**Background**

We make ground-care machines and sell them through dealers to contractors, councils and orchards. Their crews still cut road banks, dams and steep verges on foot, where a walk-behind or ride-on mower can slide or roll. They need a tracked lawn mower steered by radio, so that the operator can stand on safe ground. We expect to build 600 a year.

**Goals**

- Cut a swath 550 mm wide.
- Set the cutting height from the handset, at least from 30 to 180 mm, with the cut staying level.
- Work along, up and down banks of up to 45 degrees, and stand still there when the sticks are released.
- Drive at 3 km/h or more under working load.
- Work for four hours with no stop longer than ten minutes. Refuelling in the field is acceptable; waiting for a charge is not.
- A stop button on the machine, or loss of the radio link, must halt and hold the machine and cut the power to the cutter.

**Constraints**

- Width at most 1,100 mm, for orchard gates. Length at most 1,050 mm and height at most 650 mm at any cutting height, for trailers and low branches.
- Mass at most 160 kg, ready to work.
- Blade tips no faster than 96 m/s.
- On-board electrics at 24 V, to suit the dealers' chargers.
- Outdoor use in rain, dust and wet cuttings.
- A dealer must be able to change blades and tension the tracks with hand tools.

# The design

**What the bank asks for**

I plan on 143 kg, which weighs 1,403 N. On 45 degrees the slope pulls with 1,403 × sin 45 = 992 N; on 30 degrees with 701 N. Turning on the spot on level ground at a friction of 0.6 takes about 0.6 × 1,403 × 0.716 / 4 = 151 N m, or 186 N a track at 810 mm between track centres. Climbing therefore sizes the drive.

The source of power comes next. Cutting at 12 N m and 3,000 rpm takes 3.8 kW. Four hours of that is 15 kWh, and lead batteries at 40 Wh/kg would weigh some 375 kg and lithium ones at 150 Wh/kg some 100 kg, so the cutter gets a petrol engine. For the tracks I want electric motors, because they steer by two signals and brake at rest. Two 12 V, 20 Ah batteries hold 480 Wh, at best 23 minutes at the 52 A that both motors draw at rated load. So the engine also turns a 28 V, 1,500 W alternator, and the batteries only cover peaks and starting.

**Engine on the deck, motors above it**

An engine on the frame would need a belt to a deck that moves 180 mm up and 90 mm fore and aft, which a plain belt cannot follow. I put a 224 cc vertical-shaft engine on the deck, with the cutter directly on its shaft. The price is that the lift raises the engine too, about 45 kg in all by my estimate.

A deck 656 mm long, hinged at one end, would tilt by about 16 degrees as the other end rose 180 mm. Four cranks with equal limbs of 275 mm keep it level. A crossbar ties the front pair together and tie rods bring the rear pair along; a rear cross shaft would pass through the engine, so each rear crank has its own pin. At the top of travel the load moment is 45 × 9.81 × 0.274 = 121 N m. The actuators act there at 78 mm, so each pushes about 775 N against a rating of 1,500 N. At the bottom each needs about 720 N, or 45 × 9.81 × 0.275 / (2 × 0.0565) = 1,070 N nose downhill at 45 degrees. Their screws are self-locking, and 55 mm of stroke gives a cut from 20 to 200 mm.

With a drive sprocket down at wheel height, the track motor would lie in the deck's space, since with its brake it reaches in to 190 mm from the middle, and the deck reaches out to 290. I raise the sprocket to 286 mm, which makes the track a triangle. The motor then clears the raised deck plate by 34 mm.

**Track drive**

The track has a 60 mm pitch and the sprocket eleven teeth, a pitch radius of 105 mm. Thirty degrees needs 701 × 0.105 / 2 = 37 N m a side before rolling resistance. A 500 W brushed motor with a 36:1 spur gearbox gives 44 N m rated and 86 peak. At 90 rpm that is 90 × 0.66 m = 59 m/min, or 3.6 km/h. Spur gears do not hold a load, so each motor has a spring-applied brake of 3 N m: 108 N m at the sprocket against 52 for the weight on 45 degrees.

The sprocket overhangs the nearer gearbox bearing by 53 mm. With 600 N in each run of track, that 6005 bearing sees at most 1,200 × 89.5 / 36.5 = 2.9 kN, under half its static rating of about 6.5 kN. The brake's full 108 N m pulls with 1,030 N more and adds up to 2.5 kN, which is still within that rating. The sprocket is sand-cast steel, drafted 2 degrees from a parting plane through its teeth, then bored and broached. Its key bears at about 165 MPa at the motor's peak torque and 207 at the brake's full 108 N m, so the casting needs a grade that yields well above that; none is named yet.

**Frame and wheels**

At 600 machines a year, laser cutting and folding suit most of the sheet work better than press tools. The frame is mostly 4 mm S235, with side plates and corner gussets of S355. Each side plate folds out into a shelf that reaches inside the track loop and carries a channel for three wheels. Axles are held on both sides by M12 bolts, and the wheels run between the track's guide horns. The end axles slide 40 mm inward to fit a track and 28 mm outward as it stretches, set by an M10 rod and nuts.

The front axles stand 302 mm ahead of the rollers. With the rear ones as far behind, I estimate the centre of mass 243 mm high and 212 mm ahead of them, so nose uphill the machine would tip back at about 41 degrees, and sooner with the deck raised. They therefore stand 414 mm behind, which suits a track of 35 links. The moved wheels and the longer beams and tracks take back 12 of the 112 mm, which leaves arctan(312 / 243) = 52 degrees.

Gussets stop the shelf from folding up under the track. The most worked place is the rear corner of the side plate. With the rear axles at 302 mm I estimate 195 MPa there across a 45 degree bank. At 414 mm they stand 324 mm behind the rear gusset instead of 212, so the stress may reach 195 × 324 / 212 = 298 MPa. S235 yields at 235, hence the S355, for 355 / 298 = 1.2. At 160 kg it becomes 333 MPa, for 1.07. That margin is thin: the stress must be worked out more closely and measured with strain gauges, the side plates thickened if it proves true, and the welds checked for fatigue, against which S355 is no better.

**Cutter and belt**

A rigid bar would send every stone strike into the crankshaft. Two swinging blades of 4 mm wear steel fold back instead. At 3,000 rpm each pulls with 0.19 kg × 0.21 m × 314² = 3.9 kN. A C45 bush, not yet specified as hardened, with its spigot in a reamed hole takes that pull, so the screw does not. Tip speed is π × 0.55 × 50 = 86 m/s.

An A-section belt on pulleys of 100 and 71 mm drives the alternator at about 4,200 rpm, inside a closed shield under the deck. At full charge the alternator takes about 1.9 kW of the engine's 4.5, so on a long climb about 2.6 kW is left for grass and the operator must slow down.

**Electrics, leads and stopping**

Batteries, driver, contactor and control board sit in a folded 2 mm steel box behind the frame. A fan draws air through it; the cover's louvres open downward, the cover lies on a foam gasket, and the floor has drains.

The stop button drops the contactor and the brake supply with one contact. Its other contact drops every relay, which grounds the ignition and shuts the fuel valve. The controller latches a stop or a lost link until the handset arms it again. Leads pass through pierced grommets and are tied behind them. Those to the deck hang with enough slack for the lowest cut.

**Assembly and service**

Welded groups are coated first. Gearmotors, sprockets and wheels go on the frame, the complete deck is raised from below and pinned, then come tie rods, actuators and tracks. The box is fitted out on the bench and bolted on; the batteries and the cover follow. Blades come off with one screw and nut each, and the tracks are tensioned with spanners.

**Check against the brief**

The changes I ask for are not in the model below yet; spikes, motors, driver, throttle lever, engine, flywheel brake and the box's hoods and filters hold up its release, and so do the sprocket's steel grade and the stress in the side plates.

- Cut of 550 mm: met, tips at 275 mm radius.
- Height 30 to 180 mm, level: met, 20 to 200 mm.
- Banks of 45 degrees: missed. The motors climb 30 degrees without a break if rolling resistance, still to be measured, takes under 44 - 37 = 7 N m a side, and reach 45 only in their short-time range. The changes add weight, so they and the driver must be rated for 160 × 9.81 × sin 45 × 0.105 / 2 = 58 N m plus rolling resistance, with the batteries helping the alternator. Longer motors need the throttle lever moved, as its grip passes 4 mm from the right one. Nose uphill the machine tips back at about 52 degrees. At the highest cut the deck's 45 kg stand 55 mm higher and 10 mm further back, which leaves arctan(309 / 261) = 50 degrees; a tilt test must prove it. The track wraps the sprocket by only 65 degrees, or two teeth, and its hold there under the brake is to be tested. Along the bank and nose downhill the balance holds, at about 61 and 57 degrees with the deck at its highest, but at a friction of 0.6 the tracks slide from 31 degrees and need steel spikes; grip above 1.0 and the engine's oil supply at 45 are to be tested. Mower engines are seldom allowed beyond 30 degrees, so the new one must be a type that its maker allows at 45.
- Holding still: missed. The brakes give 108 N m against 52, but the tracks slide from 31 degrees and need the spikes here too; grip is to be tested.
- Speed: 3.6 km/h at rated load, but missed in full cut on a long climb: 3.6 × 4.5 / (3.8 + 1.9) = 2.8 km/h. The engine must give 5.7 kW, at a cost in weight and balance.
- Four hours: to be tested, with refuelling. The alternator's 54 A just covers both motors at rated load, but the engine cannot give that and a full cut together. Up 45 degrees the stronger motors draw at least 52 × 58 / 44 = 69 A, so the test must show that the batteries recover on the way down.
- Stop and lost link: met in the circuit, with the same limits on holding. There is no blade brake or clutch, so the cutter runs down with the engine; it needs a spring-applied flywheel brake, held off by a coil that a stop or a lost link cuts, and the run-down time must be measured.
- Size: met. Width is 960 mm of 1,100; length about 962 mm at the lowest cut, or 990 with the rear axles slid fully out, of 1,050; and height about 546 mm at the highest, of 650.
- Mass: 143 kg by estimate without the changes, which may add 17 kg at most; to be weighed.
- Tip speed: met, 86 m/s against 96.
- 24 V: met, by two 12 V batteries in series. Whether the dealers' chargers suit the socket and its 7 A breaker is to be asked.
- Rain and dust: missed. The grilles in the box's two ends face sideways and will not keep out a hose jet. Along a bank one of them faces up into the rain, and wet cuttings can clog both, so they need hoods and filters, which are not drawn yet and must then be tested.
- Hand tools: met, with a 6 mm hex key and 16 and 18 mm spanners.
- 600 a year: the processes suit it, but the hours of cutting, folding and welding must be worked out to show it.

design.py (build123d, millimetres) builds the pieces and their assembly, and ends with product, the parts list, where each made piece names the folder of its shop programs. Its other words: bodies: what moves as one, the first standing still; joins: how the copies of a body hold; joints: a tree, each at 0 in the pose drawn; after: joints that move first; holds_by: the pair that keeps a setting, or hand, or load; loops: pins that close a linkage; couples: gears, screws, belts and cables; rolls: how it runs on the floor; cables: drawn only; order: each copy with the way it comes from, and how far; show: about six seconds of the product at work; along: threaded on before the wire is fixed; yearly: how many are made in a year; spec: the ratings, loads, sizes and flows of such a product; drives: what moves each axis; tools: tool points with their payload; unit: two parts of one bought reducer or screw. Part 1 of 4:

FILE: design.py
"""Tracked radio-controlled slope mower, 550 mm cut. x is forward from the middle roller, y to the machine's left."""

import math
from functools import cache

from build123d import *


RIGHT, LEFT = SIDES = (-1, 1)
THIN, MEDIUM, THICK, PLATE = 2, 3, 4, 6  # sheet thicknesses; every bend has an inside radius of one thickness
CLEAR = {3: 3.4, 4: 4.5, 5: 5.5, 6: 6.6, 8: 9, 10: 11, 12: 13}  # clearance holes
PITCH = {3: 0.5, 4: 0.7, 5: 0.8, 6: 1, 8: 1.25, 10: 1.5, 12: 1.75}
PIN_PLAY, SIDE_PLAY, HUB_PLAY = 0.3, 1, 0.04  # round a pin, between two weldments, in a keyed bore
LEAD_IN = 0.5

# Rubber track 150 x 60 x 35
TRACK_Y, TRACK_W, TRACK_PITCH, TRACK_LINKS = 405, 150, 60, 35
CARCASS, CORD_DEPTH, TREAD_H = 11, 9, 14
HORN_GAP, HORN_H = 18, 26
FIRST_HORN_X = 30
TREAD_TOP = [(-4, 72), (-5, 50), (-10, 45), (-9, 35), (1, 31), (5, 13), (18, 13), (17, 29), (26, 32), (25, 43), (9, 48), (5, 72)]
RIDGE_TOP = [(-28, -11), (-7, -11), (5, -3), (25, -3), (25, 6), (5, 6), (-7, -1), (-28, -1)]
SIPE_YS, SIPE_W, SIPE_DEPTH = (21, 30, 39, 48, 57, 65), 1, 1
EDGE_RIB_XS, EDGE_RIB = (-5, 0, 5), (1.6, 0.6, 7)

# Wheels
IDLER_D, ROLLER_D, DISC_T, RIM_T, RIM_BEVEL = 156, 132, 12, 8, 12
AXLE_Z, ROLLER_Z = (d / 2 + CARCASS + TREAD_H for d in (IDLER_D, ROLLER_D))
REAR_X, FRONT_X = -414, 302  # the rear axles stand further out, so that the machine doesn't tip back on a bank
HUB_D, HUB_SHOULDER_D, HUB_L, DISC_PLAY = 52, 54, 54, 0.2
BEARING_BORE, BEARING_D, BEARING_W = 17, 40, 12  # 6203-2RS C3
HUB_SEAT_D, SLEEVE_SEAT_D = BEARING_D - 0.02, BEARING_BORE - 0.02  # N6 for the ring that turns, f6 for the one that stands
BEARING_GAP, SLEEVE_D, SLEEVE_BORE, SLEEVE_L = 18, 22, 12.3, 52
COLLAR_D, COLLAR_BORE, COLLAR_NOSE, AXLE_PLAY = 34, 17.1, (23, 3), 0.4  # its face bridges the tension slot, its nose bears on the inner ring
CIRCLIP_GROOVE_D, CIRCLIP_GROOVE_W, CIRCLIP_T = 42.5, 1.85, 1.75  # DIN 472
AXLE_BOLT = 12

# Sprocket
SPROCKET_X, SPROCKET_Z, SPROCKET_TEETH = -193, 286, 11
ROOT_R, TOOTH_H, TOOTH_ROOT_W, TOOTH_TIP_W = 96, 11, 28, 13  # the track's cord lies on a pitch circle of 210
SPROCKET_RIM_R, SPROCKET_RIM_T, SPROCKET_WEB_T = 81, 14, 11
WINDOW_R, WINDOW_W, WINDOW_ARC, WINDOW_TURN = 57, 31, 56, 36
SPROCKET_HUB_D, SPROCKET_HUB_IN, SPROCKET_HUB_OUT = 54, 29, 9
SPROCKET_BORE, RECESS_D, RECESS_DEPTH = 22, 33, 9
SPROCKET_KEY = (6, 6, 25, 3.5, 2.8)  # DIN 6885: width, height, length, depth in shaft, depth in hub
DRAFT = 2

# Frame
FRAME_Y, RAIL_Z, RAIL_W = 308, 322, 24
NOSE_X, NOSE_Z, TAIL_X = 373, 249, -332
SHELF_Z, SHELF_FRONT_X = 131, 226
RAIL_END_X, NOTCH_W, NOTCH_Z = -100, 130, 222  # the rail ends at the rear gusset, clear of the motor bracket's weld
FRONT_FLANGE_W, FRONT_HOLES_Y, TOP_HOLES, TOP_HOLE_D = 26, (-228, -50, 50, 228), [(-14, y) for y in (-156, 0, 156)], 8
BEAM_W, BEAM_END_X, BEAM_WEB_X, BEAM_TOP, BEAM_BOTTOM, BEAM_END_R = 66, 354, 312, 139, 68, 30  # its front end; the rear one is alike about its own axle
BEAM_FACE_Y = TRACK_Y + BEAM_W / 2
AXLE_SLOT_X, WHEEL_SLOT_W, WHEEL_SLOT_X, ROLLER_SLOT_L = (262, 330), 22, 186, 140
FRONT_GUSSET_X, REAR_GUSSET_X, GUSSET_W = 213, -90, 56
REAR_GUSSET_KNEE, REAR_GUSSET_TOE = (50, 28, 20), 4  # its edge sweeps out to a toe that is welded on the track beam
CORNER_GUSSET_W, CORNER_GUSSET_TOE, CORNER_GUSSET_LAP = 42, 16, 20  # it takes the track's roll moment into the rear member
MOUNT_Y, MOUNT_W, MOUNT_TOP = 356, 140, 326  # motor bracket: inner face, inner width, top
TENSION_LUG_IN, TENSION_LUG, TENSION_ROD_OFF, TENSION_ROD, TENSION_ROD_L = 97, 30, 17, 10, 120  # the lug stands so far inward from the axle
TAB_W, TAB_OUT, TAB_IN, TAB_H, TAB_ROD_HOLE = 38, 16, 24, 30, 10.2

# Gearmotor, about its output shaft: z outward from the mounting face, y toward the motor
MOTOR_OFFSET, MOTOR_D, MOTOR_L, SHIELD_L = 68, 112, 110, 13
GEARBOX_L, GEARBOX_PILOT_D, GEARBOX_PILOT_L, GEARBOX_R = 48, 56, 9, ROOT_R - 12  # the track runs 12 clear of it
GEARBOX_HOLES = [(x, y) for x in (-48, 48) for y in (-42, 28)]
GEAR_MODULES, GEAR_TEETH = (0.8, 1.25), ((11, 70), (12, 68))  # two spur stages
BRAKE_D, BRAKE_L, BRAKE_SUNK, BRAKE_DISC_D, BRAKE_DISC_T = 84, 17, 9, 66, 4  # a flat spring-applied brake, let into the rear shield
MOTOR_BOOT = (20, 4, 11)

# Lift
PIVOT_X, REAR_PIVOT_X, PIVOT_Z, PIVOT_PIN, PIVOT_BORE = 293, -5, 301, 16, 16.25
CRANK_Y, LIMB_L, DECK_PIN = 277, 275, 10
ROD_EYE, BAR_EYE, ROD_BOLT = (-16, 77), (28, 116), 8  # from the pivot
BOSS_D, BOSS_L = 26, FRAME_Y - THICK - CRANK_Y - PLATE / 2 - SIDE_PLAY
BAR_D, BAR_WALL, BAR_L, BAR_SLEEVE_D, BAR_SLEEVE_WALL = 21.3, 2.6, 640, 28, 3
CHEEK_Y, CHEEK_WEB_W, CHEEK_WEB_AT = 313, 26, (10, 46)
CHEEK_GAP = CHEEK_Y - CRANK_Y - PLATE / 2
ACTUATOR_X, ACTUATOR_Y, ACTUATOR_Z = 84, 302, 360
ACTUATOR_SHUT, ACTUATOR_STROKE, ACTUATOR_ROD_D, ACTUATOR_EYE_W, ACTUATOR_MOTOR_Z = 155, 55, 20, 12, 38  # its end switches are ordered for a cut of 20 to 200 mm
ROD_SHOULDER_L, ROD_THREAD, ROD_THREAD_L = 50, 6, 11  # the shoulder bolt through cheek, actuator, fork and crank
FORK_W, FORK_SLOT_L, FORK_L, TIE_ROD_L = 16, 32, 48, 230  # DIN 71752 8 x 32
SPACER_D, SPACER_BORE, SPACER_L = 14, 8.4, ACTUATOR_Y - ACTUATOR_ROD_D / 2 - CRANK_Y - FORK_W / 2 - PIN_PLAY

# Deck, about the crankshaft on its top face
ENGINE_X, DECK_Z = 16, 208
DECK_FRONT, DECK_REAR, DECK_W, DECK_H, LUG_H = 337, -319, 580, 68, 15
FLAP_BOLTS, FLAP_PITCH, FLAP_BOLT_Z = 11, 50, -17
FLAP_W, FLAP_H, FLAP_T, FLAP_SLITS, FLAP_SLIT_W, STRIP_L, STRIP_W = 566, 96, 3, 3, 3, 560, 22
ENGINE_PCD, ENGINE_BOLT_ANGLES, ENGINE_PILOT_D = 203, (45, 180, 315), 60  # vertical-shaft engine flange
CRANKSHAFT_D, CRANKSHAFT_KEY = 25, (8, 7, 32, 4, 3.3)  # DIN 6885
BELT_Z, BELT_W, BELT_H, BELT_PITCH_H, GROOVE_ANGLE, GROOVE_DEPTH = -16, 13, 8, 3.3, 34, 12  # section A, with the groove of ISO 4183 for pulleys up to 118
ENGINE_PULLEY_D, ALTERNATOR_PULLEY_D, PULLEY_W = 100, 71, 18  # pitch diameters
BLADE_HUB_D, BLADE_HUB_L, DRIVE_BOLT_R, DRIVE_THREAD_DEPTH, DRIVE_HOLE_DEPTH = 68, 45, 25, 17, 22
CUT_D, CARRIER_W, SWING_R, BLADE_W, BLADE_T, BLADE_EDGE_L, BLADE_BEVEL = 550, 76, 155, 50, 4, 80, 25
BUSH_D, BUSH_BORE, BUSH_FLANGE_D, BUSH_FLANGE_T, BLADE_PLAY = 26, 10.5, 36, 3, 0.7
SPIGOT_HOLE, SPIGOT_PLAY, SPIGOT_L = 16, 0.1, 5  # the bush's spigot takes the blade's pull, not the screw
BLADE_SCREW_HEAD, BLADE_SCREW_L, BLADE_SCREW_SUNK = 22.4, 25, 1.7  # ISO 10642 M10: sunk in the bush, and two pitches through its nut
ALTERNATOR_X, ALTERNATOR_D, ALTERNATOR_H, ALTERNATOR_EAR_Y, ALTERNATOR_STUD = -235, 100, 160, 92, (-12, -18)
BELT_SLACK_OFF, BELT_TAKE_UP = 21, 23  # the alternator slides so far in its slots
ALTERNATOR_SHAFT_D, ALTERNATOR_KEY, PULLEY_BOSS, NUT_RECESS = 17, (5, 5, 12, 3, 2.3), (30, 7), (34, 9)
BRACKET_SIZE, BRACKET_BOLTS, NOSE_SLOT_W, NUT_SLOT_W = (124, 264), (84, 238), 56, 24
SHIELD_FRONT, SHIELD_REAR, SHIELD_W, SHIELD_H, SHIELD_FOOT = 60, -303, 116, 31, 24
SHIELD_BOLTS = [(x, s * (SHIELD_W / 2 + 15)) for x in (-160, -90) for s in SIDES]
COVER_REAR, COVER_FRONT, COVER_Y, COVER_H, COVER_FLANGE = -312, -158, 148, 223, 26
COVER_FEET = [(x, s * (COVER_Y + 13)) for x in (-290, -180) for s in SIDES]
LID_BOLTS = [(x, s * y) for x, y in ((-298, 105), (-168, 134)) for s in SIDES]
COVER_NOTCH = (-270, -80, 160, 205)  # the open corner under the lid: front edge, inner edge, bottom, top
CONDUIT_Z, CONDUIT_TIE_YS, CONDUIT_END_Y, CONDUIT_HOLE_Y, CONDUIT_HOLE = 192, (68, 96), 104, 123, 25  # on the rear wall
THROTTLE_AT, THROTTLE_BOLT_DROP, THROTTLE_BOLT_SUNK = (-218, 186), 26, 4
THROTTLE_R, THROTTLE_W, THROTTLE_LEAN, THROTTLE_STEP, FERRULE_L = 42, 26, 20, 4, 8

# Engine, about the crankshaft on its flange
SHROUD_Z, RECOIL_H, RECOIL_BASE_R, RECOIL_TOP_R = 216, 46, 89, 75
SHROUD_PLAN = [(-78, -107, 12), (20, -111, 200), (219, -88, 24), (228, 0, 300), (220, 86, 32), (70, 126, 200), (-60, 122, 30), (-112, 45, 60), (-112, -40, 60)]
SHROUD_KNEE_X, SHROUD_SLOPE, SHROUD_BAND, SHROUD_STEP = 100, 11, 15, 1.2
SHROUD_SCREWS, SHROUD_BULGE = [(-30, -110, 121), (80, -106, 135)], (17, 36, 160, 151)
RECOIL_STUD_R, RECOIL_STUD_ANGLES, RECOIL_SPARE_ANGLE = 93, (13, 122, 231), 301
CYLINDER_Y, CYLINDER_Z, FUEL_CAP_AT, TANK_Z, STARTER_AT = 15, 74, (-107, 108), 204, (-95, 70)
TANK_PLAN = [(-148, -104, 16), (-104, -126, 14), (-80, -118, 7), (-80, 0, 7), (-62, 144, 14), (-150, 144, 26), (-164, 0, 300)]
FILLER_AT, FILLER_LEAN, ROPE_AT, ROPE_TURN, IGNITION_AT = (-46, -134, 176), 26, (-74, -54, 240), 184, (96, 185)
AIR_PLAN, AIR_Z, AIR_SEAM_Z, AIR_KNOB_AT = [(52, 130, 10), (216, 96, 14), (218, 200, 44), (54, 216, 30)], 196, 143, (140, 165)
MUFFLER_PLAN = [(96, -126, 22), (226, -146, 16), (226, -44, 12), (96, -44, 12)]
FLOAT_BOWL_AT, FUEL_VALVE = (15, 150, 66), (18, 28)

# Control box
BOX_TOP, BOX_BOTTOM, BOX_TOP_DEPTH, BOX_LEAN, BOX_LIP = 471, 248, 105, 5.5, 22
BOX_H = BOX_TOP - BOX_BOTTOM
BOX_BOLTS = [(s * 284, z) for s in SIDES for z in (282, 307)]
GROMMET_Y, GROMMET_Z, GROMMET_HOLE = 280, 439, 40
FAN_X, FAN_Z, FAN_SIZE, FAN_T, FAN_PITCH, FAN_HUB, GRILLE_SLOTS = -385, 364, 80, 25, 71.5, 35, 16
PANEL_SCREWS = [(x, y) for x in range(-280, 281, 140) for y in (-99, 99)]
GASKET_T, GASKET_SQUEEZED, GASKET_W, END_LIP_W = 3, 2, 16, 10  # the foam is drawn free
LOUVRE, LOUVRE_AT, LOUVRE_PITCH, LOUVRE_COUNT = (60, 10, 5), (-130, 14), (76, 16), (2, 8)
DRAINS, DRAIN_D = [(x, s * 290) for x in (-364, -440) for s in SIDES], 6
BREAKERS = {"Circuit breaker": (135, 28, 80), "Alternator breaker": (135, 51, 80), "Charging breaker": (135, 74, 7), "Control breaker": (166, 28, 10)}  # where, and amperes
PANEL_UNITS = {"Stop": (210, 55, 22.3), "Switch": (135, -10, 22.3), "Meter": (256, 0, 28.4), "Socket": (215, -45, 16.2), **{name: (x, y, 12.3) for name, (x, y, amperes) in BREAKERS.items()}}
SILL_DROP = -86  # where the cover's leads turn in over the floor
AERIAL_AT, AERIAL_NECK = (60, 20), 8
BATTERY, BATTERY_YS, PAD_T, PAD_H, PAD_Z = (77, 181, 167), (-8, 173), 10, 80, 358  # 12 V 20 Ah
PAD_SQUEEZED = 7  # the foam is drawn free, and the strap presses the batteries so far into it
STRAP_Z, STRAP_W, STRAP_FOOT = 332, 28, 26
CLAMP_L, CLAMP_LEGS, CLAMP_STUD_UP, CLAMP_SETTING = 260, (44, 30), 18, 4
DRIVER_Y, DRIVER_Z, DRIVER_PITCH, DRIVER_H = -192, 388, 120, 36
BOARD_AT, BOARD_SIZE, BOARD_HOLES, BOARD_T, STANDOFF_L = (-205, 312), (136, 84), (126, 74), 1.6, 10
BOARD_CORNER_R, BOARD_HOLE_D = 3, 3.2
BOARD_PLUGS = {"Supply": (-50, -33), "Contactor": (-35, -33), "Meter": (10, -33), "Brakes": (24, -33), "Fan": (46, -33),
               "Receiver": (-53, 33), "Driver": (-42, 33), "Stop": (-27, 33), "Left actuator": (-9, 33), "Right actuator": (9, 33), "Engine": (28, 33)}
WAYS_OUT = {"conduit": (-2, 7), "motor": (-4, -9), "engine": (11, 1), "actuator": (7, -9)}  # in the grommet, outward and up from its middle
LEAD_D = {"conduit": 17, "motor": 12, "engine": 8, "actuator": 6}
TIE_X, SHEATH_END_X, TIE_PLATE, TIE_BRIDGE, TIE_SLOT = -350, -360, (46, 20), 17, (5.5, 6.5)  # a cable tie straps the leads to a plate behind each grommet
TIE_BAND, TIE_HEAD = (4.8, 1.3), (5, 7, 7)
LEAD_RUN = [(-250, -299, 421), (-176, -300, 412), (-40, -300, 400), (44, -301, 400)]  # corners of the right actuator's lead; the engine's lead is tied on top of it
CONTACTOR_AT, CONTACTOR_PITCH = (-408, -150), 60

# Worked out from the sizes above
UP, DOWN = (Align.CENTER, Align.CENTER, Align.MIN), (Align.CENTER, Align.CENTER, Align.MAX)
LIMB_DROP = PIVOT_Z - DECK_Z - LUG_H
LIMB_END = (-math.sqrt(LIMB_L**2 - LIMB_DROP**2), -LIMB_DROP)
ROD_X, ROD_Z = PIVOT_X + ROD_EYE[0], PIVOT_Z + ROD_EYE[1]
ACTUATOR_L = math.hypot(ROD_X - ACTUATOR_X, ROD_Z - ACTUATOR_Z)
ACTUATOR_TILT = math.degrees(math.atan2(ROD_Z - ACTUATOR_Z, ROD_X - ACTUATOR_X))
COLLAR_Z = BEARING_GAP / 2 + BEARING_W
COLLAR_L = (BEAM_W - AXLE_PLAY) / 2 - THICK - COLLAR_Z  # the axle bolt clamps legs, collars, inner rings and the sleeve's shoulder
SLOTS_X, SLOTS_L = ALTERNATOR_X + (BELT_SLACK_OFF - BELT_TAKE_UP) / 2, BELT_SLACK_OFF + BELT_TAKE_UP
GROOVE_FLOOR_W = BELT_W - 2 * GROOVE_DEPTH * math.tan(math.radians(GROOVE_ANGLE / 2))
HUB_TOP_Z = BELT_Z + PULLEY_W / 2
CARRIER_Z = HUB_TOP_Z - BLADE_HUB_L - PLATE
BLADE_Z = CARRIER_Z - BLADE_PLAY / 2 - BLADE_T
STRAP_BOLT_YS = [y + s * (BATTERY[1] / 2 + 15) for s, y in zip(SIDES, BATTERY_YS)]


# ---------------------------------------------------------------- sketches that many pieces use


def polar(r, degrees):
    return r * math.cos(math.radians(degrees)), r * math.sin(math.radians(degrees))


def grid(width, height, x=0, y=0):
    return [(x + a * width / 2, y + b * height / 2) for a in SIDES for b in SIDES]


def outline(*corners):
    """A polygon; a corner (x, y, r) is rounded."""
    with BuildSketch() as shape:
        Polygon(*[corner[:2] for corner in corners], align=None)
        for x, y, r in (corner for corner in corners if len(corner) == 3):
            fillet(shape.vertices().sort_by_distance((x, y, 0))[0], r)
    return shape.sketch


def folded(t, *middle):
    """The section of a sheet, t thick, that is folded along its middle line."""
    points = [Vector(p) for p in middle]
    runs = [(b - a).normalized() for a, b in zip(points, points[1:])]
    left, right = [], []
    for point, before, after in zip(points, runs[:1] + runs, runs + runs[-1:]):
        across = Vector(-before.Y - after.Y, before.X + after.X) * (t / 2 / (1 + before.dot(after)))
        turn = before.cross(after).Z
        for side, sign in ((left, 1), (right, -1)):
            corner = point + across * sign
            side.append((corner.X, corner.Y, t if turn * sign > 0 else 2 * t) if abs(turn) > 1e-6 else (corner.X, corner.Y))
    return outline(*left, *reversed(right))


def tangents(circles):
    """For circles (x, y, r) taken anticlockwise: the angle of the outward normal on the run that leaves each."""
    return [math.degrees(math.atan2(y1 - y0, x1 - x0) - math.acos((r0 - r1) / math.hypot(x1 - x0, y1 - y0))) for (x0, y0, r0), (x1, y1, r1) in zip(circles, circles[1:] + circles[:1])]


def wrapped(*circles, grow=0):
    """The shape that a string takes round circles (x, y, r), anticlockwise; it passes a negative radius on the other side."""
    circles = [(x, y, r + grow) for x, y, r in circles]
    normals = tangents(circles)
    with BuildSketch() as shape:
        with BuildLine():
            for k, (x, y, r) in enumerate(circles):
                start, end, (x1, y1, r1) = normals[k - 1], normals[k], circles[(k + 1) % len(circles)]
                arc = (end - start) % 360 if r > 0 else -((start - end) % 360)
                if r:
                    ThreePointArc(*[Vector(x, y) + Vector(polar(r, start + arc * f)) for f in (0, 0.5, 1)])
                Line(Vector(x, y) + Vector(polar(r, end)), Vector(x1, y1) + Vector(polar(r1, end)))
        make_face()
    return shape.sketch


def turned(*profile):
    """A body of revolution about z from its half section (r, z)."""
    with BuildPart() as body:
        revolve(Plane.XZ * outline(*profile), Axis.Z)
    return body.part


def tube(outside, bore, length):
    with BuildPart() as body:
        with BuildSketch():
            Circle(outside / 2)
            Circle(bore / 2, mode=Mode.SUBTRACT)
        extrude(amount=length)
    return body.part


def bush_profile(outside, bore, length):
    r, big, c = bore / 2, outside / 2, LEAD_IN
    return [(r + c, 0), (big, 0), (big, length - c), (big - c, length), (r + c, length), (r, length - c), (r, c)]


# ---------------------------------------------------------------- standard parts

FLANGE_HEADS = {6: (10, 6.6, 14.2, 1.1), 8: (13, 8.1, 18, 1.2), 10: (15, 9.2, 22.3, 1.5), 12: (16, 11.5, 26.6, 1.8)}  # DIN 6921
FLANGE_NUTS = {6: (10, 6, 14.2, 1.1), 8: (13, 8, 17.9, 1.2), 12: (18, 12, 26, 1.8)}  # DIN 6923
NUTS = {4: (7, 3.2, 5), 6: (10, 5.2, 7), 8: (13, 6.8, 9.2), 10: (16, 8.4, 10), 12: (18, 10.8, 14.4)}  # across flats, height, height with a locking collar
PAN_HEADS = {3: (5.6, 2.4), 4: (8, 3.1), 5: (9.5, 3.7)}  # ISO 7045
CLINCH_NUTS = {5: (8.7, 2, 6.4), 6: (11, 4, 8.7)}  # body, height, hole
STANDOFF_D = 4.2
CLEVIS_PINS = {8: (14, 3, 2, 3.5), 10: (18, 4, 3.2, 4.5), 16: (25, 4.5, 4, 6)}  # ISO 2341: head, its height, cross hole, from the end
SPLIT_PINS = {8: (1.75, 16, 3.5, 4, 2.5), 10: (2.8, 20, 5.6, 6.4, 3.2), 16: (3.6, 25, 7.1, 8, 4)}  # ISO 1234: wire, length, the eye's width and height, the long leg's extra
SPLIT_PIN_SEAT = 0.27  # of its wire: the eye and the opened legs draw so far into the hole's mouths
WASHERS = {"M6": (6.4, 12, 1.6), "M10": (10.5, 20, 2), "M12 large": (13, 37, 3), "17 x 24": (17, 24, 1.5), "M10 large": (10.5, 30, 2.5)}


def hexagon(flats, height, flange=0, edge=0):
    with BuildPart() as head:
        with BuildSketch():
            RegularPolygon(flats / 2, 6, major_radius=False)
        extrude(amount=height)
        Cone(0.475 * flats + 1.73 * height, 0.475 * flats, height, align=UP, mode=Mode.INTERSECT)
        if flange:
            add(turned((0, 0), (flange / 2, 0), (flange / 2, edge), (flats / 2 - 0.2, edge + 0.22 * (flange - flats)), (0, edge + 0.22 * (flange - flats))))
    return head.part


def shank(d, length):
    return turned((0, 0), (0, -length), (d / 2 - 0.6, -length), (d / 2, 0.6 - length), (d / 2, 0))


@cache
def make_flange_bolt(d, length):
    with BuildPart() as bolt:
        add(hexagon(*FLANGE_HEADS[d]))
        add(shank(d, length))
    return bolt.part


@cache
def make_hex_bolt(d, length):
    with BuildPart() as bolt:
        add(hexagon(NUTS[d][0], 0.66 * d))
        add(shank(d, length))
    return bolt.part


@cache
def make_blade_screw():
    cone = (BLADE_SCREW_HEAD - 10) / 2
    with BuildPart() as screw:
        add(shank(10, BLADE_SCREW_L))
        Cone(5, BLADE_SCREW_HEAD / 2, cone, align=DOWN)
        with BuildSketch():
            RegularPolygon(3, 6, major_radius=False)
        extrude(amount=-3.6, mode=Mode.SUBTRACT)
    return screw.part


@cache
def make_shoulder_bolt():
    with BuildPart() as bolt:
        add(hexagon(NUTS[ROD_BOLT][0], 0.66 * ROD_BOLT))
        Cylinder(ROD_BOLT / 2, ROD_SHOULDER_L, align=DOWN)
        add(shank(ROD_THREAD, ROD_SHOULDER_L + ROD_THREAD_L))
    return bolt.part


@cache
def make_flange_nut(d):
    with BuildPart() as nut:
        add(hexagon(*FLANGE_NUTS[d]))
        Hole(d / 2)
    return nut.part


@cache
def make_nut(d, locking=False):
    flats, height, overall = NUTS[d]
    with BuildPart() as nut:
        add(hexagon(flats, height))
        if locking:
            with Locations((0, 0, height)):
                Cone(0.47 * flats, 0.4 * flats, overall - height, align=UP)
        Hole(d / 2)
    return nut.part


@cache
def make_pan_screw(d, length):
    head, height = PAN_HEADS[d]
    with BuildPart() as screw:
        add(turned((0, 0), (head / 2, 0), (head / 2, height, 0.55 * height), (0, height)))
        add(shank(d, length))
        with Locations((0, 0, height)):
            for turn in (0, 90):
                Box(0.5 * head, 0.2 * d, height, rotation=(0, 0, turn), mode=Mode.SUBTRACT)
    return screw.part


@cache
def make_clinch_nut(d):
    body, height, hole = CLINCH_NUTS[d]
    return turned((d / 2, -0.9), (hole / 2, -0.9), (hole / 2, 0), (body / 2, 0), (body / 2, height), (d / 2, height))


@cache
def make_standoff():
    return tube(STANDOFF_D, 3, STANDOFF_L)


@cache
def make_stud(d, length):
    return turned((0, 0), (d / 2, 0), (d / 2, length), (0, length))


@cache
def make_washer(size):
    bore, outside, t = WASHERS[size]
    return tube(outside, bore, t)


@cache
def make_threaded_rod(d, length):
    with BuildPart() as rod:
        add(shank(d, length))
    return rod.part


@cache
def make_clevis_pin(d, length):
    head, height, hole, end = CLEVIS_PINS[d]
    with BuildPart() as pin:
        add(turned((0, height), (0, -length), (d / 2 - 0.8, -length), (d / 2, 2 - length), (d / 2, 0), (head / 2, 0), (head / 2, height - 1), (head / 2 - 1, height)))
        with Locations((0, 0, end - length)):
            Cylinder(hole / 2, 2 * d, rotation=(0, 90, 0), mode=Mode.SUBTRACT)
    return pin.part


@cache
def make_split_pin(d):
    """For a pin of diameter d: the eye stands on z = 0, and the legs are opened below."""
    wire, short, eye_w, eye_h, extra = SPLIT_PINS[d]
    gap, turn, straight = 0.01 * wire, math.radians(60), d - 2 * SPLIT_PIN_SEAT * wire
    r, h = (eye_w - wire) / 2 + gap, eye_h - eye_w / 2
    foot_r = (h * h + gap * gap - r * r) / (2 * (r - gap))
    x, z = (foot_r + gap) * r / (foot_r + r), foot_r * h / (foot_r + r)
    with BuildPart() as pin:
        for side, length in ((1, short + extra), (-1, short)):
            with BuildSketch() as section:
                Circle(wire / 2)
                with Locations((side * (gap - wire), 0)):
                    Rectangle(2 * wire, 2 * wire, mode=Mode.SUBTRACT)
            knee, tail = (side * (gap + wire - wire * math.cos(turn)), -straight - wire * math.sin(turn)), length - straight - wire * turn
            with BuildLine(Plane.XZ) as leg:
                Line((side * gap, 0), (side * gap, -straight))
                TangentArc((side * gap, -straight), knee, tangent=(0, -1))
                Line(knee, (knee[0] + side * tail * math.sin(turn), knee[1] - tail * math.cos(turn)))
            sweep(section.sketch, path=leg.line)
        with BuildLine(Plane.XZ) as eye:
            foot = TangentArc((-gap, 0), (-x, z), tangent=(0, 1))
            crown = TangentArc((-x, z), (x, z), tangent=foot % 1)
            TangentArc((x, z), (gap, 0), tangent=crown % 1)
        sweep(section.sketch, path=eye.line)
    return pin.part


@cache
def make_key(size):
    with BuildPart() as key:
        with BuildSketch():
            SlotOverall(size[2], size[0])
        extrude(amount=size[1])
    return key.part


@cache
def make_bearing_inner():
    return tube(24.4, BEARING_BORE, BEARING_W)


@cache
def make_bearing_outer():
    r, big, w = 12.3, BEARING_D / 2, BEARING_W
    return turned((r, 0.3), (big - 3, 0.3), (big - 3, 0), (big, 0), (big, w), (big - 3, w), (big - 3, w - 0.3), (r, w - 0.3))


@cache
def make_circlip():
    r = CIRCLIP_GROOVE_D / 2
    with BuildPart() as ring:
        with BuildSketch():
            Circle(r)
            with Locations((0, -0.8)):
                Circle(r - 3.1, mode=Mode.SUBTRACT)
            with Locations((-6.3, -17.2), (6.3, -17.2)):
                Circle(2.7)
                Circle(1.25, mode=Mode.SUBTRACT)
            Rectangle(7, 2 * r, align=(Align.CENTER, Align.MAX), mode=Mode.SUBTRACT)
        extrude(amount=CIRCLIP_T)
    return ring.part


@cache
def make_grommet(hole, bore):
    r, (lip, flange) = hole / 2, {25: (15.5, 2), 40: (24, 2.2)}[hole]
    return turned((bore / 2, flange), (lip, flange, 0.8), (lip, 0, 0.8), (r, 0), (r, -THIN), (lip, -THIN, 0.8), (lip, -THIN - flange, 0.8), (bore / 2, -THIN - flange))


def cable_tie(turn, *bundle):
    """Drawn tight round circles (x, y, r), anticlockwise; its head stands on the first, at an angle."""
    (width, t), (x, y, r) = TIE_BAND, bundle[0]
    with BuildPart() as tie:
        with BuildSketch():
            add(wrapped(*bundle, grow=t))
            add(wrapped(*bundle), mode=Mode.SUBTRACT)
        extrude(amount=width / 2, both=True)
        with Locations(Pos(x, y) * Rot(0, 0, turn) * Pos(r + (t + TIE_HEAD[0]) / 2, 0)):
            Box(*TIE_HEAD)
    return tie.part


@cache
def make_fork():
    """The pin hole is the origin, the threaded shank points to +x."""
    with BuildPart() as fork:
        extrude(Plane.XZ * outline((-10, -FORK_W / 2, 6), (FORK_SLOT_L + 4, -FORK_W / 2), (FORK_SLOT_L + 4, FORK_W / 2), (-10, FORK_W / 2, 6)), FORK_W / 2, both=True)
        with Locations(Plane.YZ.offset(FORK_SLOT_L)):
            Cylinder(7, FORK_L - FORK_SLOT_L, align=UP)
            Cylinder(ROD_BOLT / 2, FORK_L, align=UP, mode=Mode.SUBTRACT)
        Box(2 * FORK_SLOT_L, FORK_W / 2, 2 * FORK_W, mode=Mode.SUBTRACT)
        Cylinder(ROD_BOLT / 2 + 0.1, 2 * FORK_W, rotation=(90, 0, 0), mode=Mode.SUBTRACT)
    return fork.part


# ---------------------------------------------------------------- tracks and wheels

TRACK_CIRCLES = [(REAR_X, AXLE_Z, IDLER_D / 2), (FRONT_X, AXLE_Z, IDLER_D / 2), (SPROCKET_X, SPROCKET_Z, ROOT_R)]


def track_stations(shift):
    """One station a link on the track's inner face: x, z and the angle of the outward normal. Links are spaced on the steel cord."""
    normals, legs = tangents(TRACK_CIRCLES), []
    for k, (x0, z0, r0) in enumerate(TRACK_CIRCLES):
        (x1, z1, r1), start = TRACK_CIRCLES[(k + 1) % 3], normals[k]
        arc = (normals[(k + 1) % 3] - start) % 360
        legs.append((math.sqrt((x1 - x0) ** 2 + (z1 - z0) ** 2 - (r1 - r0) ** 2), x0, z0, r0, start, 0))
        legs.append((math.radians(arc) * (r1 + CORD_DEPTH), x1, z1, r1, start, arc))
    total, stations = sum(leg[0] for leg in legs), []
    for link in range(TRACK_LINKS):
        s = (FIRST_HORN_X - REAR_X + shift + link * total / TRACK_LINKS) % total
        for length, x, z, r, start, arc in legs:
            if s <= length:
                angle = start + arc * s / length
                point = Vector(x, z) + Vector(polar(r, angle)) + Vector(polar(0 if arc else s, angle + 90))
                stations.append((point.X, point.Y, angle))
                break
            s -= length
    return stations


def on_track(shift):
    return [Plane((x, 0, z), (polar(1, angle - 90)[0], 0, polar(1, angle - 90)[1]), (polar(1, angle)[0], 0, polar(1, angle)[1])).location for x, z, angle in track_stations(shift)]


def frustum(foot, top, z0, z1):
    """A block with flat flanks between two polygons whose sides are parallel."""
    low, high = [(*p, z0) for p in foot], [(*p, z1) for p in top]
    flanks = [(low[k - 1], low[k], high[k], high[k - 1]) for k in range(len(low))]
    return Solid(Shell([Face(Wire.make_polygon(corners)) for corners in (low, high, *flanks)]))


def spread(corners, by):
    """An anticlockwise polygon with each side moved out."""
    points = [Vector(p) for p in corners]
    runs = [(b - a).normalized() for a, b in zip(points, points[1:] + points[:1])]
    return [tuple(p + Vector(u.Y + v.Y, -u.X - v.X) * (by / (1 + u.dot(v))))[:2] for p, u, v in zip(points, runs[-1:] + runs, runs)]


def oblong(x0, x1, y0, y1):
    return [(x0, y0), (x1, y0), (x1, y1), (x0, y1)]


@cache
def make_track():
    lug = frustum(spread(TREAD_TOP, 9), TREAD_TOP, CARCASS - 6, CARCASS + TREAD_H + 0.5)
    lug -= [Pos(0, y, CARCASS + TREAD_H - SIPE_DEPTH) * Solid.make_box(80, SIPE_W, 3, Plane((-40, -SIPE_W / 2, 0))) for y in SIPE_YS]
    ribs = [Solid.make_box(*EDGE_RIB, Plane((x - EDGE_RIB[0] / 2, TRACK_W / 2 - EDGE_RIB[1] / 2, 2))) for x in EDGE_RIB_XS]
    ridge = frustum(spread(RIDGE_TOP, 1.5), RIDGE_TOP, CARCASS - 5, CARCASS + 2.5)
    horn = frustum(oblong(-4, 4, HORN_GAP / 2 + 3, HORN_GAP / 2 + 9), oblong(-12, 12, HORN_GAP / 2, HORN_GAP / 2 + 16), -HORN_H, 2)
    pocket = frustum(oblong(-19, 19, -8.5, 8.5), oblong(-9, 9, -8, 8), -3, TOOTH_H + 1)
    halves = Rot(0, 0, 0), Rot(0, 0, 180)
    with BuildPart() as track:
        with BuildSketch(Plane.XZ):
            add(wrapped(*TRACK_CIRCLES, grow=CARCASS))
            add(wrapped(*TRACK_CIRCLES), mode=Mode.SUBTRACT)
        extrude(amount=TRACK_W / 2, both=True)
        with BuildSketch(Plane.XZ):
            add(wrapped(*TRACK_CIRCLES, grow=CARCASS + 1.5))
            add(wrapped(*TRACK_CIRCLES, grow=1), mode=Mode.SUBTRACT)
        extrude(amount=10, both=True)
        crown = extrude(Plane.XZ * wrapped(*TRACK_CIRCLES, grow=CARCASS + TREAD_H), TRACK_W / 2 - 0.2, both=True, mode=Mode.PRIVATE)
        add([(place * half * lug & crown).solid() for place in on_track(0) for half in halves]
            + [place * ridge for place in on_track(TRACK_PITCH / 2)] + [place * half * boss for place in on_track(0) for half in halves for boss in (horn, *ribs)], clean=False)
        add([place * pocket for place in on_track(TRACK_PITCH / 2)], clean=False, mode=Mode.SUBTRACT)
    return track.part


def wheel_disc(d):
    r, bore = d / 2, (HUB_D + DISC_PLAY) / 2
    half = [(bore, DISC_T / 2 - LEAD_IN), (bore + LEAD_IN, DISC_T / 2), (r - RIM_BEVEL, DISC_T / 2), (r - 1, RIM_T / 2), (r, RIM_T / 2 - 1)]
    return turned(*half, *[(a, -b) for a, b in reversed(half)])


@cache
def make_idler_disc():
    return wheel_disc(IDLER_D)


@cache
def make_roller_disc():
    return wheel_disc(ROLLER_D)


@cache
def make_wheel_hub():
    end, bore, groove, c = HUB_L / 2, HUB_SEAT_D / 2, BEARING_GAP / 2 + BEARING_W, LEAD_IN
    inside = [(bore + c, end), (bore, end - c), (bore, groove + CIRCLIP_GROOVE_W), (CIRCLIP_GROOVE_D / 2, groove + CIRCLIP_GROOVE_W), (CIRCLIP_GROOVE_D / 2, groove), (bore, groove)]
    outside = [(HUB_SHOULDER_D / 2 - c, -end), (HUB_SHOULDER_D / 2, c - end), (HUB_SHOULDER_D / 2, -DISC_T / 2), (HUB_D / 2, -DISC_T / 2), (HUB_D / 2, end - c), (HUB_D / 2 - c, end)]
    return turned(*inside, *[(a, -b) for a, b in reversed(inside)], *outside)


@cache
def make_axle_sleeve():
    end, seat, c = SLEEVE_L / 2, SLEEVE_SEAT_D / 2, LEAD_IN
    half = [(SLEEVE_BORE / 2, end), (seat - c, end), (seat, end - c), (seat, BEARING_GAP / 2), (SLEEVE_D / 2, BEARING_GAP / 2)]
    return turned(*half, *[(a, -b) for a, b in reversed(half)])


@cache
def make_axle_collar():
    """z = 0 is its nose."""
    r, nose, big, c = COLLAR_BORE / 2, COLLAR_NOSE[0] / 2, COLLAR_D / 2, LEAD_IN
    return turned((r + c, 0), (nose, 0), (nose, COLLAR_NOSE[1]), (big, COLLAR_NOSE[1]), (big, COLLAR_L), (r, COLLAR_L), (r, c))


def sprocket_casting():
    """Parted at z = 0, with a tooth on +x."""
    hub, web, rim, lean = SPROCKET_HUB_D / 2, SPROCKET_WEB_T / 2, SPROCKET_RIM_T / 2, math.tan(math.radians(DRAFT))
    root = math.sqrt(ROOT_R**2 - (TOOTH_ROOT_W / 2) ** 2) - 3
    with BuildPart() as wheel:
        add(turned((0, SPROCKET_HUB_OUT), (hub - 1, SPROCKET_HUB_OUT), (hub + 3, web, 3), (SPROCKET_RIM_R - 3, web, 3), (SPROCKET_RIM_R, rim), (ROOT_R - rim * lean, rim, 1.5), (ROOT_R, 0),
                   (ROOT_R - rim * lean, -rim, 1.5), (SPROCKET_RIM_R, -rim), (SPROCKET_RIM_R - 3, -web, 3), (hub + 1, -web, 4), (hub, -SPROCKET_HUB_IN), (0, -SPROCKET_HUB_IN)))
        with BuildSketch():
            with PolarLocations(0, SPROCKET_TEETH):
                add(outline((root, -TOOTH_ROOT_W / 2 - 1), (ROOT_R + TOOTH_H, -TOOTH_TIP_W / 2, 3), (ROOT_R + TOOTH_H, TOOTH_TIP_W / 2, 3), (root, TOOTH_ROOT_W / 2 + 1)))
        extrude(amount=rim - 1, both=True, taper=DRAFT)
        with BuildSketch():
            for k in range(3):
                SlotArc(CenterArc((0, 0), WINDOW_R, WINDOW_TURN + 120 * k - WINDOW_ARC / 2, WINDOW_ARC, mode=Mode.PRIVATE), WINDOW_W)
        extrude(amount=rim + 1, both=True, taper=-DRAFT, mode=Mode.SUBTRACT)
    return wheel.part


def keyed_bore(d, key):
    with BuildSketch() as bore:
        Circle((d + HUB_PLAY) / 2)
        Rectangle(d / 2 + key[4], key[0], align=(Align.MIN, Align.CENTER))
    return bore.sketch


@cache
def make_sprocket():
    with BuildPart() as wheel:
        add(sprocket_casting())
        extrude(keyed_bore(SPROCKET_BORE, SPROCKET_KEY), SPROCKET_HUB_IN, both=True, mode=Mode.SUBTRACT)
        with Locations((0, 0, SPROCKET_HUB_OUT)):
            Cylinder(RECESS_D / 2, RECESS_DEPTH, align=DOWN, mode=Mode.SUBTRACT)
        with Locations((0, 0, -SPROCKET_HUB_IN)):
            Cone(SPROCKET_BORE / 2 + LEAD_IN, SPROCKET_BORE / 2 - LEAD_IN, 2 * LEAD_IN, align=UP, mode=Mode.SUBTRACT)
    return wheel.part


@cache
def make_tension_tab():
    """The axle hole is the origin; z is outward, and the rod leaves toward -x."""
    with BuildPart() as tab:
        extrude(Plane.XZ * folded(THICK, (TAB_OUT, THICK / 2), (THICK / 2 - TAB_IN, THICK / 2), (THICK / 2 - TAB_IN, TAB_H)), TAB_W / 2, both=True)
        Hole(CLEAR[AXLE_BOLT] / 2)
        with Locations(Plane.YZ * Location((0, TENSION_ROD_OFF))):
            Hole(TAB_ROD_HOLE / 2)
    return tab.part


# ---------------------------------------------------------------- gearmotor (bought)

STAGE_CENTRES = [m * sum(teeth) / 2 for m, teeth in zip(GEAR_MODULES, GEAR_TEETH)]
LAYSHAFT_Y = (MOTOR_OFFSET**2 + STAGE_CENTRES[1] ** 2 - STAGE_CENTRES[0] ** 2) / (2 * MOTOR_OFFSET)
LAYSHAFT_AT = (math.sqrt(STAGE_CENTRES[1] ** 2 - LAYSHAFT_Y**2), LAYSHAFT_Y)
(PINION_1, WHEEL_1), (PINION_2, WHEEL_2) = [[m * z / 2 - 0.1 for z in teeth] for m, teeth in zip(GEAR_MODULES, GEAR_TEETH)]
SHAFT_SHOULDER_Z = TRACK_Y - SPROCKET_HUB_IN - MOUNT_Y
SHAFT_END_Z = TRACK_Y + SPROCKET_HUB_OUT - RECESS_DEPTH - MOUNT_Y - 0.5
BRAKE_Z = BRAKE_SUNK - MOTOR_L
GEARMOTOR_BEARINGS = {"output": (25, 47, 12), "tail": (15, 35, 11), "layshaft": (8, 22, 7), "armature": (12, 32, 10)}
GEARMOTOR_SEATS = {"output": [(0, 0, -10)], "tail": [(0, 0, -46)], "layshaft": [(*LAYSHAFT_AT, -10), (*LAYSHAFT_AT, -42)],
                   "armature": [(0, MOTOR_OFFSET, -GEARBOX_L - 11), (0, MOTOR_OFFSET, -GEARBOX_L + BRAKE_Z + 3)]}


@cache
def make_gearmotor_bearing(kind):
    bore, outside, width = GEARMOTOR_BEARINGS[kind]
    return tube(outside, bore + 0.06, width)


@cache
def make_gearbox_seal():
    return turned((20, 0), (20, 7), (13.5, 7), (13.5, 4), (12.2, 2.5), (13.5, 1), (13.5, 0))


@cache
def make_gearbox_case():
    with BuildPart() as case:
        extrude(outline((-62, -56, 14), (62, -56, 14), (62, 62, 14), (22, 90, 14), (-22, 90, 14), (-62, 62, 14)), -GEARBOX_L)
        Cylinder(GEARBOX_R, GEARBOX_L, align=DOWN, mode=Mode.INTERSECT)
        Cylinder(GEARBOX_PILOT_D / 2, GEARBOX_PILOT_L, align=UP)
        with BuildSketch(Plane.XY.offset(-10)):
            Circle(WHEEL_2 + 2)
            with Locations(LAYSHAFT_AT):
                Circle(PINION_2 + 4)
        extrude(amount=-14, mode=Mode.SUBTRACT)
        with BuildSketch(Plane.XY.offset(-24)):
            Circle(WHEEL_2 + 2)
            with Locations(LAYSHAFT_AT):
                Circle(WHEEL_1 + 1.5)
        extrude(amount=-11, mode=Mode.SUBTRACT)
        with Locations((0, MOTOR_OFFSET, -23)):
            Cylinder(PINION_1 + 2, GEARBOX_L, align=DOWN, mode=Mode.SUBTRACT)
        for kind in ("output", "tail", "layshaft"):
            with Locations(*GEARMOTOR_SEATS[kind]):
                Cylinder(GEARMOTOR_BEARINGS[kind][1] / 2, GEARMOTOR_BEARINGS[kind][2], align=UP, mode=Mode.SUBTRACT)
        Cylinder(20, GEARBOX_PILOT_L, align=UP, mode=Mode.SUBTRACT)
        with Locations(*GEARBOX_HOLES):
            Cylinder(4, 18, align=DOWN, mode=Mode.SUBTRACT)
    return case.part


@cache
def make_output_shaft():
    seat = SPROCKET_BORE / 2
    with BuildPart() as shaft:
        add(turned((0, -45), (7.5, -45), (7.5, -34.8), (12.5, -34.8), (12.5, -23), (WHEEL_2, -23), (WHEEL_2, -11), (15, -11), (15, -10.1), (12.5, -10.1), (12.5, SHAFT_SHOULDER_Z), (seat, SHAFT_SHOULDER_Z),
                   (seat, SHAFT_END_Z - LEAD_IN), (seat - LEAD_IN, SHAFT_END_Z), (5, SHAFT_END_Z), (5, SHAFT_END_Z - 22), (0, SHAFT_END_Z - 22)))
        with Locations(key_place(SPROCKET_BORE, SPROCKET_KEY, (SHAFT_SHOULDER_Z + SHAFT_END_Z) / 2)):
            add(make_key(SPROCKET_KEY), mode=Mode.SUBTRACT)
    return shaft.part


def key_place(d, key, z):
    return Plane((d / 2 - key[3], 0, z), (0, 0, 1), (1, 0, 0)).location


@cache
def make_layshaft():
    return turned((0, -41.5), (4, -41.5), (4, -34.9), (6, -34.9), (6, -34), (WHEEL_1, -34), (WHEEL_1, -25), (PINION_2, -25), (PINION_2, -10.1), (4, -10.1), (4, -3.5), (0, -3.5))


@cache
def make_armature():
    """z = 0 is the motor's flange."""
    return turned((0, 23.5), (PINION_1, 23.5), (PINION_1, 0), (6, 0), (6, -11.1), (8, -11.1), (8, -14), (30, -14, 4), (30, -21), (38, -21), (38, -63), (30, -63), (30, -70, 4), (16, -70), (16, BRAKE_Z + 15), (8, BRAKE_Z + 15),
                  (8, BRAKE_Z + 13.1), (6, BRAKE_Z + 13.1), (6, BRAKE_Z - 11), (0, BRAKE_Z - 11))


@cache
def make_motor_front_shield():
    r = MOTOR_D / 2
    with BuildPart() as shield:
        add(turned((8, 0), (r, 0, 1.5), (r, -SHIELD_L), (r - 6, -SHIELD_L), (r - 6, -6), (21, -6), (21, -11), (16, -11), (16, -1), (8, -1)))
        with PolarLocations(r - 11, 2, start_angle=55, angular_range=140):
            Cylinder(4, 2, align=UP)
    return shield.part


@cache
def make_motor_can():
    r = MOTOR_D / 2 - 1
    with BuildPart() as can:
        with Locations((0, 0, SHIELD_L - MOTOR_L)):
            add(tube(2 * r, 2 * r - 9, MOTOR_L - 2 * SHIELD_L))
        with BuildSketch(Plane.XY.offset(-18)):  # four ferrite magnets
            Circle(r - 4)
            Circle(39, mode=Mode.SUBTRACT)
            for turn in (45, 135):
                Rectangle(2 * r, 14, rotation=turn, mode=Mode.SUBTRACT)
        extrude(amount=-48)
    return can.part


@cache
def make_motor_rear_shield():
    r, back, recess = MOTOR_D / 2, -MOTOR_L, BRAKE_D / 2 + 1
    with BuildPart() as shield:
        add(turned((7, BRAKE_Z), (recess, BRAKE_Z), (recess, back), (r, back, 2), (r, back + SHIELD_L), (21, back + SHIELD_L), (21, BRAKE_Z + 13), (16, BRAKE_Z + 13), (16, BRAKE_Z + 3), (7, BRAKE_Z + 3)))
        with Locations((0, 0, BRAKE_Z + 3)):
            with PolarLocations(29.2, 4):  # brushes in their holders
                Box(26, 10, 26, align=UP)
    return shield.part


@cache
def make_motor_boot():
    """Where the leads leave the rear shield."""
    with BuildPart() as boot:
        with Locations((0, MOTOR_D / 2, SHIELD_L / 2 - MOTOR_L)):
            Box(MOTOR_BOOT[0], 2 * MOTOR_BOOT[1], MOTOR_BOOT[2])
        fillet(boot.faces().sort_by(Axis.Y)[-1].edges(), 2)
        Cylinder(MOTOR_D / 2, MOTOR_L, align=DOWN, mode=Mode.SUBTRACT)
    return boot.part


@cache
def make_brake_body():
    """Its flange lies on z = 0. Springs in the magnet press the plate and the disc against it until the coil draws the plate back."""
    r, flange = BRAKE_D / 2, 2
    plate = flange + BRAKE_DISC_T
    with BuildPart() as body:
        add(tube(BRAKE_D, 16, flange))
        add(turned((12, plate), (r, plate), (r, plate + 2.5), (r - 2, plate + 2.5), (r - 2, plate + 3), (r, plate + 3), (r, BRAKE_L, 1), (0, BRAKE_L), (0, BRAKE_L - 2), (12, BRAKE_L - 2)))
        with PolarLocations(r - 4, 3):
            Cylinder(3, plate + 1, align=UP)
    return body.part


@cache
def make_brake_disc():
    low, high = 2.1, 1.9 + BRAKE_DISC_T
    return turned((6, low), (BRAKE_DISC_D / 2, low), (BRAKE_DISC_D / 2, high), (11, high), (11, 11), (6, 11))

# ---------------------------------------------------------------- frame


def side_plate():
    """The right one: y = 0 is its outer face."""
    t, top, front, rear = THICK, RAIL_Z - 2 * THICK, NOSE_X - MEDIUM, TAIL_X + THICK
    shelf_edge = FRAME_Y - TRACK_Y + BEAM_W / 2
    notch = [SPROCKET_X + s * NOTCH_W / 2 for s in SIDES]
    with BuildPart() as plate:
        extrude(Plane.YZ.offset(rear) * folded(t, (RAIL_W, RAIL_Z - t / 2), (t / 2, RAIL_Z - t / 2), (t / 2, SHELF_Z - t / 2), (shelf_edge, SHELF_Z - t / 2)), front - rear)
        with BuildSketch(Plane.XZ):
            add(outline((front, NOSE_Z), (front, RAIL_Z), (RAIL_END_X, RAIL_Z), (RAIL_END_X, top), (notch[1], top), (notch[1], NOTCH_Z, 10), (notch[0], NOTCH_Z, 10), (notch[0], top), (rear, top),
                        (rear, SHELF_Z - t), (SHELF_FRONT_X, SHELF_Z - t), (SHELF_FRONT_X, 216, 30), (262, NOSE_Z, 40)))
            with Locations((PIVOT_X, PIVOT_Z), (REAR_PIVOT_X, PIVOT_Z)):
                Circle(PIVOT_BORE / 2, mode=Mode.SUBTRACT)
        extrude(amount=100, both=True, mode=Mode.INTERSECT)
    return plate.part


def make_right_side_plate():
    return side_plate()


def make_left_side_plate():
    with BuildPart() as plate:
        add(side_plate())
        mirror(about=Plane.XZ, mode=Mode.REPLACE)
    return plate.part


def make_front_member():
    """x = 0 is its front face, z = 0 its top."""
    t = MEDIUM
    with BuildPart() as member:
        extrude(Plane.XZ * folded(t, (-t / 2, NOSE_Z - RAIL_Z), (-t / 2, -t / 2), (-FRONT_FLANGE_W, -t / 2)), FRAME_Y - RAIL_W, both=True)
        with Locations((-t / 2, 0, -2 * t)):
            Box(t, 2 * FRAME_Y, RAIL_Z - NOSE_Z - 2 * t, align=DOWN)
        with Locations(*[Plane.YZ * Location((y, -18)) for y in FRONT_HOLES_Y]):
            Hole(3)
        with Locations(*TOP_HOLES):
            Hole(TOP_HOLE_D / 2)
    return member.part


def make_rear_member():
    """x = 0 is the face that the box stands against. Its shelf is."""
    t = THICK
    with BuildPart() as member:
        extrude(Plane.XZ * folded(t, (t / 2, RAIL_Z), (t / 2, BOX_BOTTOM - t / 2), (-20, BOX_BOTTOM - t / 2)), FRAME_Y, both=True)
        with Locations(*[Plane.YZ * Location(at) for at in BOX_BOLTS]):
            Hole(CLEAR[8] / 2)
    return member.part


@cache
def make_track_beam():
    t, leg, tongue = THICK, (BEAM_W - THICK) / 2, BEAM_TOP - 2 * THICK
    (rear, front), (web_rear, web_front), slots = [(REAR_X + FRONT_X - x, x) for x in (BEAM_END_X, BEAM_WEB_X, sum(AXLE_SLOT_X) / 2)]
    with BuildPart() as beam:
        extrude(Plane.YZ.offset(rear) * folded(t, (-leg, BEAM_BOTTOM), (-leg, BEAM_TOP - t / 2), (leg, BEAM_TOP - t / 2), (leg, BEAM_BOTTOM)), front - rear)
        with BuildSketch(Plane.XZ):
            add(outline((rear, BEAM_BOTTOM, BEAM_END_R), (front, BEAM_BOTTOM, BEAM_END_R), (front, tongue, BEAM_END_R), (web_front, tongue), (web_front, BEAM_TOP), (web_rear, BEAM_TOP), (web_rear, tongue), (rear, tongue, BEAM_END_R)))
            with Locations(*[(x, AXLE_Z) for x in slots]):
                SlotCenterToCenter(AXLE_SLOT_X[1] - AXLE_SLOT_X[0], CLEAR[AXLE_BOLT], mode=Mode.SUBTRACT)
            with Locations((0, ROLLER_Z)):
                Circle(CLEAR[AXLE_BOLT] / 2, mode=Mode.SUBTRACT)
        extrude(amount=BEAM_W, both=True, mode=Mode.INTERSECT)
        with BuildSketch(Plane.XY.offset(BEAM_TOP)):
            SlotOverall(ROLLER_SLOT_L, WHEEL_SLOT_W)
            with Locations((rear, 0), (front, 0)):
                SlotOverall(2 * (front - WHEEL_SLOT_X), WHEEL_SLOT_W)
        extrude(amount=-t, mode=Mode.SUBTRACT)
    return beam.part


@cache
def make_motor_bracket():
    """About the sprocket's axis: z = 0 is the face that the gearbox is screwed to."""
    t, leg, depth, foot = THICK, (MOUNT_W + THICK) / 2, MOUNT_Y - FRAME_Y, SHELF_Z - SPROCKET_Z
    top = MOUNT_TOP - SPROCKET_Z
    with BuildPart() as bracket:
        extrude(Plane.XZ.offset(-top) * folded(t, (-leg, -depth), (-leg, t / 2), (leg, t / 2), (leg, -depth)), top - foot)
        extrude(Plane.YZ * outline((foot, -depth), (foot + 6, -depth), (foot, 6 - depth)), MOUNT_W, both=True, mode=Mode.SUBTRACT)  # clears the side plate's bend
        Hole((GEARBOX_PILOT_D + PIN_PLAY) / 2)
        with Locations(*GEARBOX_HOLES):
            Hole(CLEAR[8] / 2)
    return bracket.part


def gusset(width, toe, *edge):
    with BuildPart() as plate:
        extrude(outline((0, 6), (6, 0), (width, 0), (width, toe), *edge), THICK / 2, both=True)
    return plate.part


@cache
def make_front_gusset():
    return gusset(GUSSET_W, 8, (12, 62, 20), (6, 182), (0, 182))


@cache
def make_rear_gusset():
    bend = 2 * THICK
    width = TRACK_Y - BEAM_W / 2 - FRAME_Y + bend
    with BuildPart() as plate:
        add(gusset(width, bend + REAR_GUSSET_TOE, REAR_GUSSET_KNEE, (8, 170), (0, 170)))
        with Locations((width, 0)):  # it lies on the track beam's bend
            Cylinder(bend, THICK, mode=Mode.SUBTRACT)
    return plate.part


@cache
def make_corner_gusset():
    """It stands on the side plate's inner face and laps the rear member."""
    knee = BOX_BOTTOM - SHELF_Z - THICK
    top = knee + CORNER_GUSSET_LAP
    with BuildPart() as plate:
        extrude(outline((0, 0), (CORNER_GUSSET_TOE, 0, 6), (CORNER_GUSSET_W, knee - CORNER_GUSSET_LAP, 30), (CORNER_GUSSET_W, top, 6), (0, top)), THICK / 2, both=True)
    return plate.part


@cache
def make_tension_lug():
    with BuildPart() as lug:
        extrude(outline((-TENSION_LUG / 2, 0), (TENSION_LUG / 2, 0), (TENSION_LUG / 2, TENSION_LUG, 6), (-TENSION_LUG / 2, TENSION_LUG, 6)), PLATE / 2, both=True)
        with Locations((0, TENSION_ROD_OFF)):
            Hole(CLEAR[TENSION_ROD] / 2)
    return lug.part


def actuator_tab(foot):
    with BuildPart() as tab:
        with BuildSketch(Plane.XZ):
            add(wrapped((-54, foot, 0), (9, foot, 0), (0, 0, 10), (-12, 4, 8), (-50, RAIL_Z - ACTUATOR_Z + 5, 4)))
            Circle((ROD_BOLT + PIN_PLAY) / 2, mode=Mode.SUBTRACT)
            with Locations((-21, -9)):
                Circle(3, mode=Mode.SUBTRACT)
        extrude(amount=THICK / 2, both=True)
    return tab.part


@cache
def make_inner_actuator_tab():
    return actuator_tab(RAIL_Z - ACTUATOR_Z)


@cache
def make_outer_actuator_tab():
    return actuator_tab(RAIL_Z - ACTUATOR_Z - 18)


@cache
def make_pivot_boss():
    return turned(*bush_profile(BOSS_D, PIVOT_BORE, BOSS_L))


# ---------------------------------------------------------------- lift


def crank_holes():
    with BuildSketch() as holes:
        for at, pin in (((0, 0), PIVOT_PIN), (ROD_EYE, ROD_BOLT), (LIMB_END, DECK_PIN)):
            with Locations(at):
                Circle((pin + PIN_PLAY) / 2)
    return holes.sketch


BAR_HOLLOW = (-19, 122, -28)


@cache
def make_front_crank():
    with BuildPart() as crank:
        with BuildSketch(Plane.XZ):
            add(wrapped((0, 0, 21), (*BAR_EYE, 16), BAR_HOLLOW, (*ROD_EYE, 12), (-50, 36, -26), (*LIMB_END, 11)))
            add(crank_holes(), mode=Mode.SUBTRACT)
            with Locations(BAR_EYE):
                Circle((BAR_D + PIN_PLAY) / 2, mode=Mode.SUBTRACT)
        extrude(amount=PLATE / 2, both=True)
    return crank.part


@cache
def make_rear_crank():
    with BuildPart() as crank:
        with BuildSketch(Plane.XZ):  # the limb dips to pass under the track motor
            add(wrapped((0, 0, 18), (*ROD_EYE, 12), (-42, 27, -20), (-194, 11, -60), (*LIMB_END, 11), (-176, -22, 49)))
            add(crank_holes(), mode=Mode.SUBTRACT)
        extrude(amount=PLATE / 2, both=True)
    return crank.part


@cache
def make_crank_cheek():
    with BuildPart() as cheek:
        with BuildSketch(Plane.XZ):
            add(wrapped((27, 45, 4), (*BAR_EYE, 16), BAR_HOLLOW, (*ROD_EYE, 11), (-3, 44, 4)))
            for at, d in ((BAR_EYE, BAR_D), (ROD_EYE, ROD_BOLT)):
                with Locations(at):
                    Circle((d + PIN_PLAY) / 2, mode=Mode.SUBTRACT)
        extrude(amount=THICK / 2, both=True)
    return cheek.part


@cache
def make_cheek_web():
    with BuildPart() as web:
        Box(CHEEK_WEB_W, CHEEK_GAP, THICK)
    return web.part


def make_crossbar():
    return tube(BAR_D, BAR_D - 2 * BAR_WALL, BAR_L)


@cache
def make_crossbar_sleeve():
    return tube(BAR_SLEEVE_D, BAR_SLEEVE_D - 2 * BAR_SLEEVE_WALL, CHEEK_GAP)


@cache
def make_rod_spacer():
    return turned(*bush_profile(SPACER_D, SPACER_BORE, SPACER_L))


# The actuator (bought) lies along x from its rear pin, with its motor on top.
TUBE_END, ROD_START, ROD_NUT_L, ACTUATOR_LEAD_Z, ACTUATOR_BOOT_L = 142, 38, 12, 46, 10
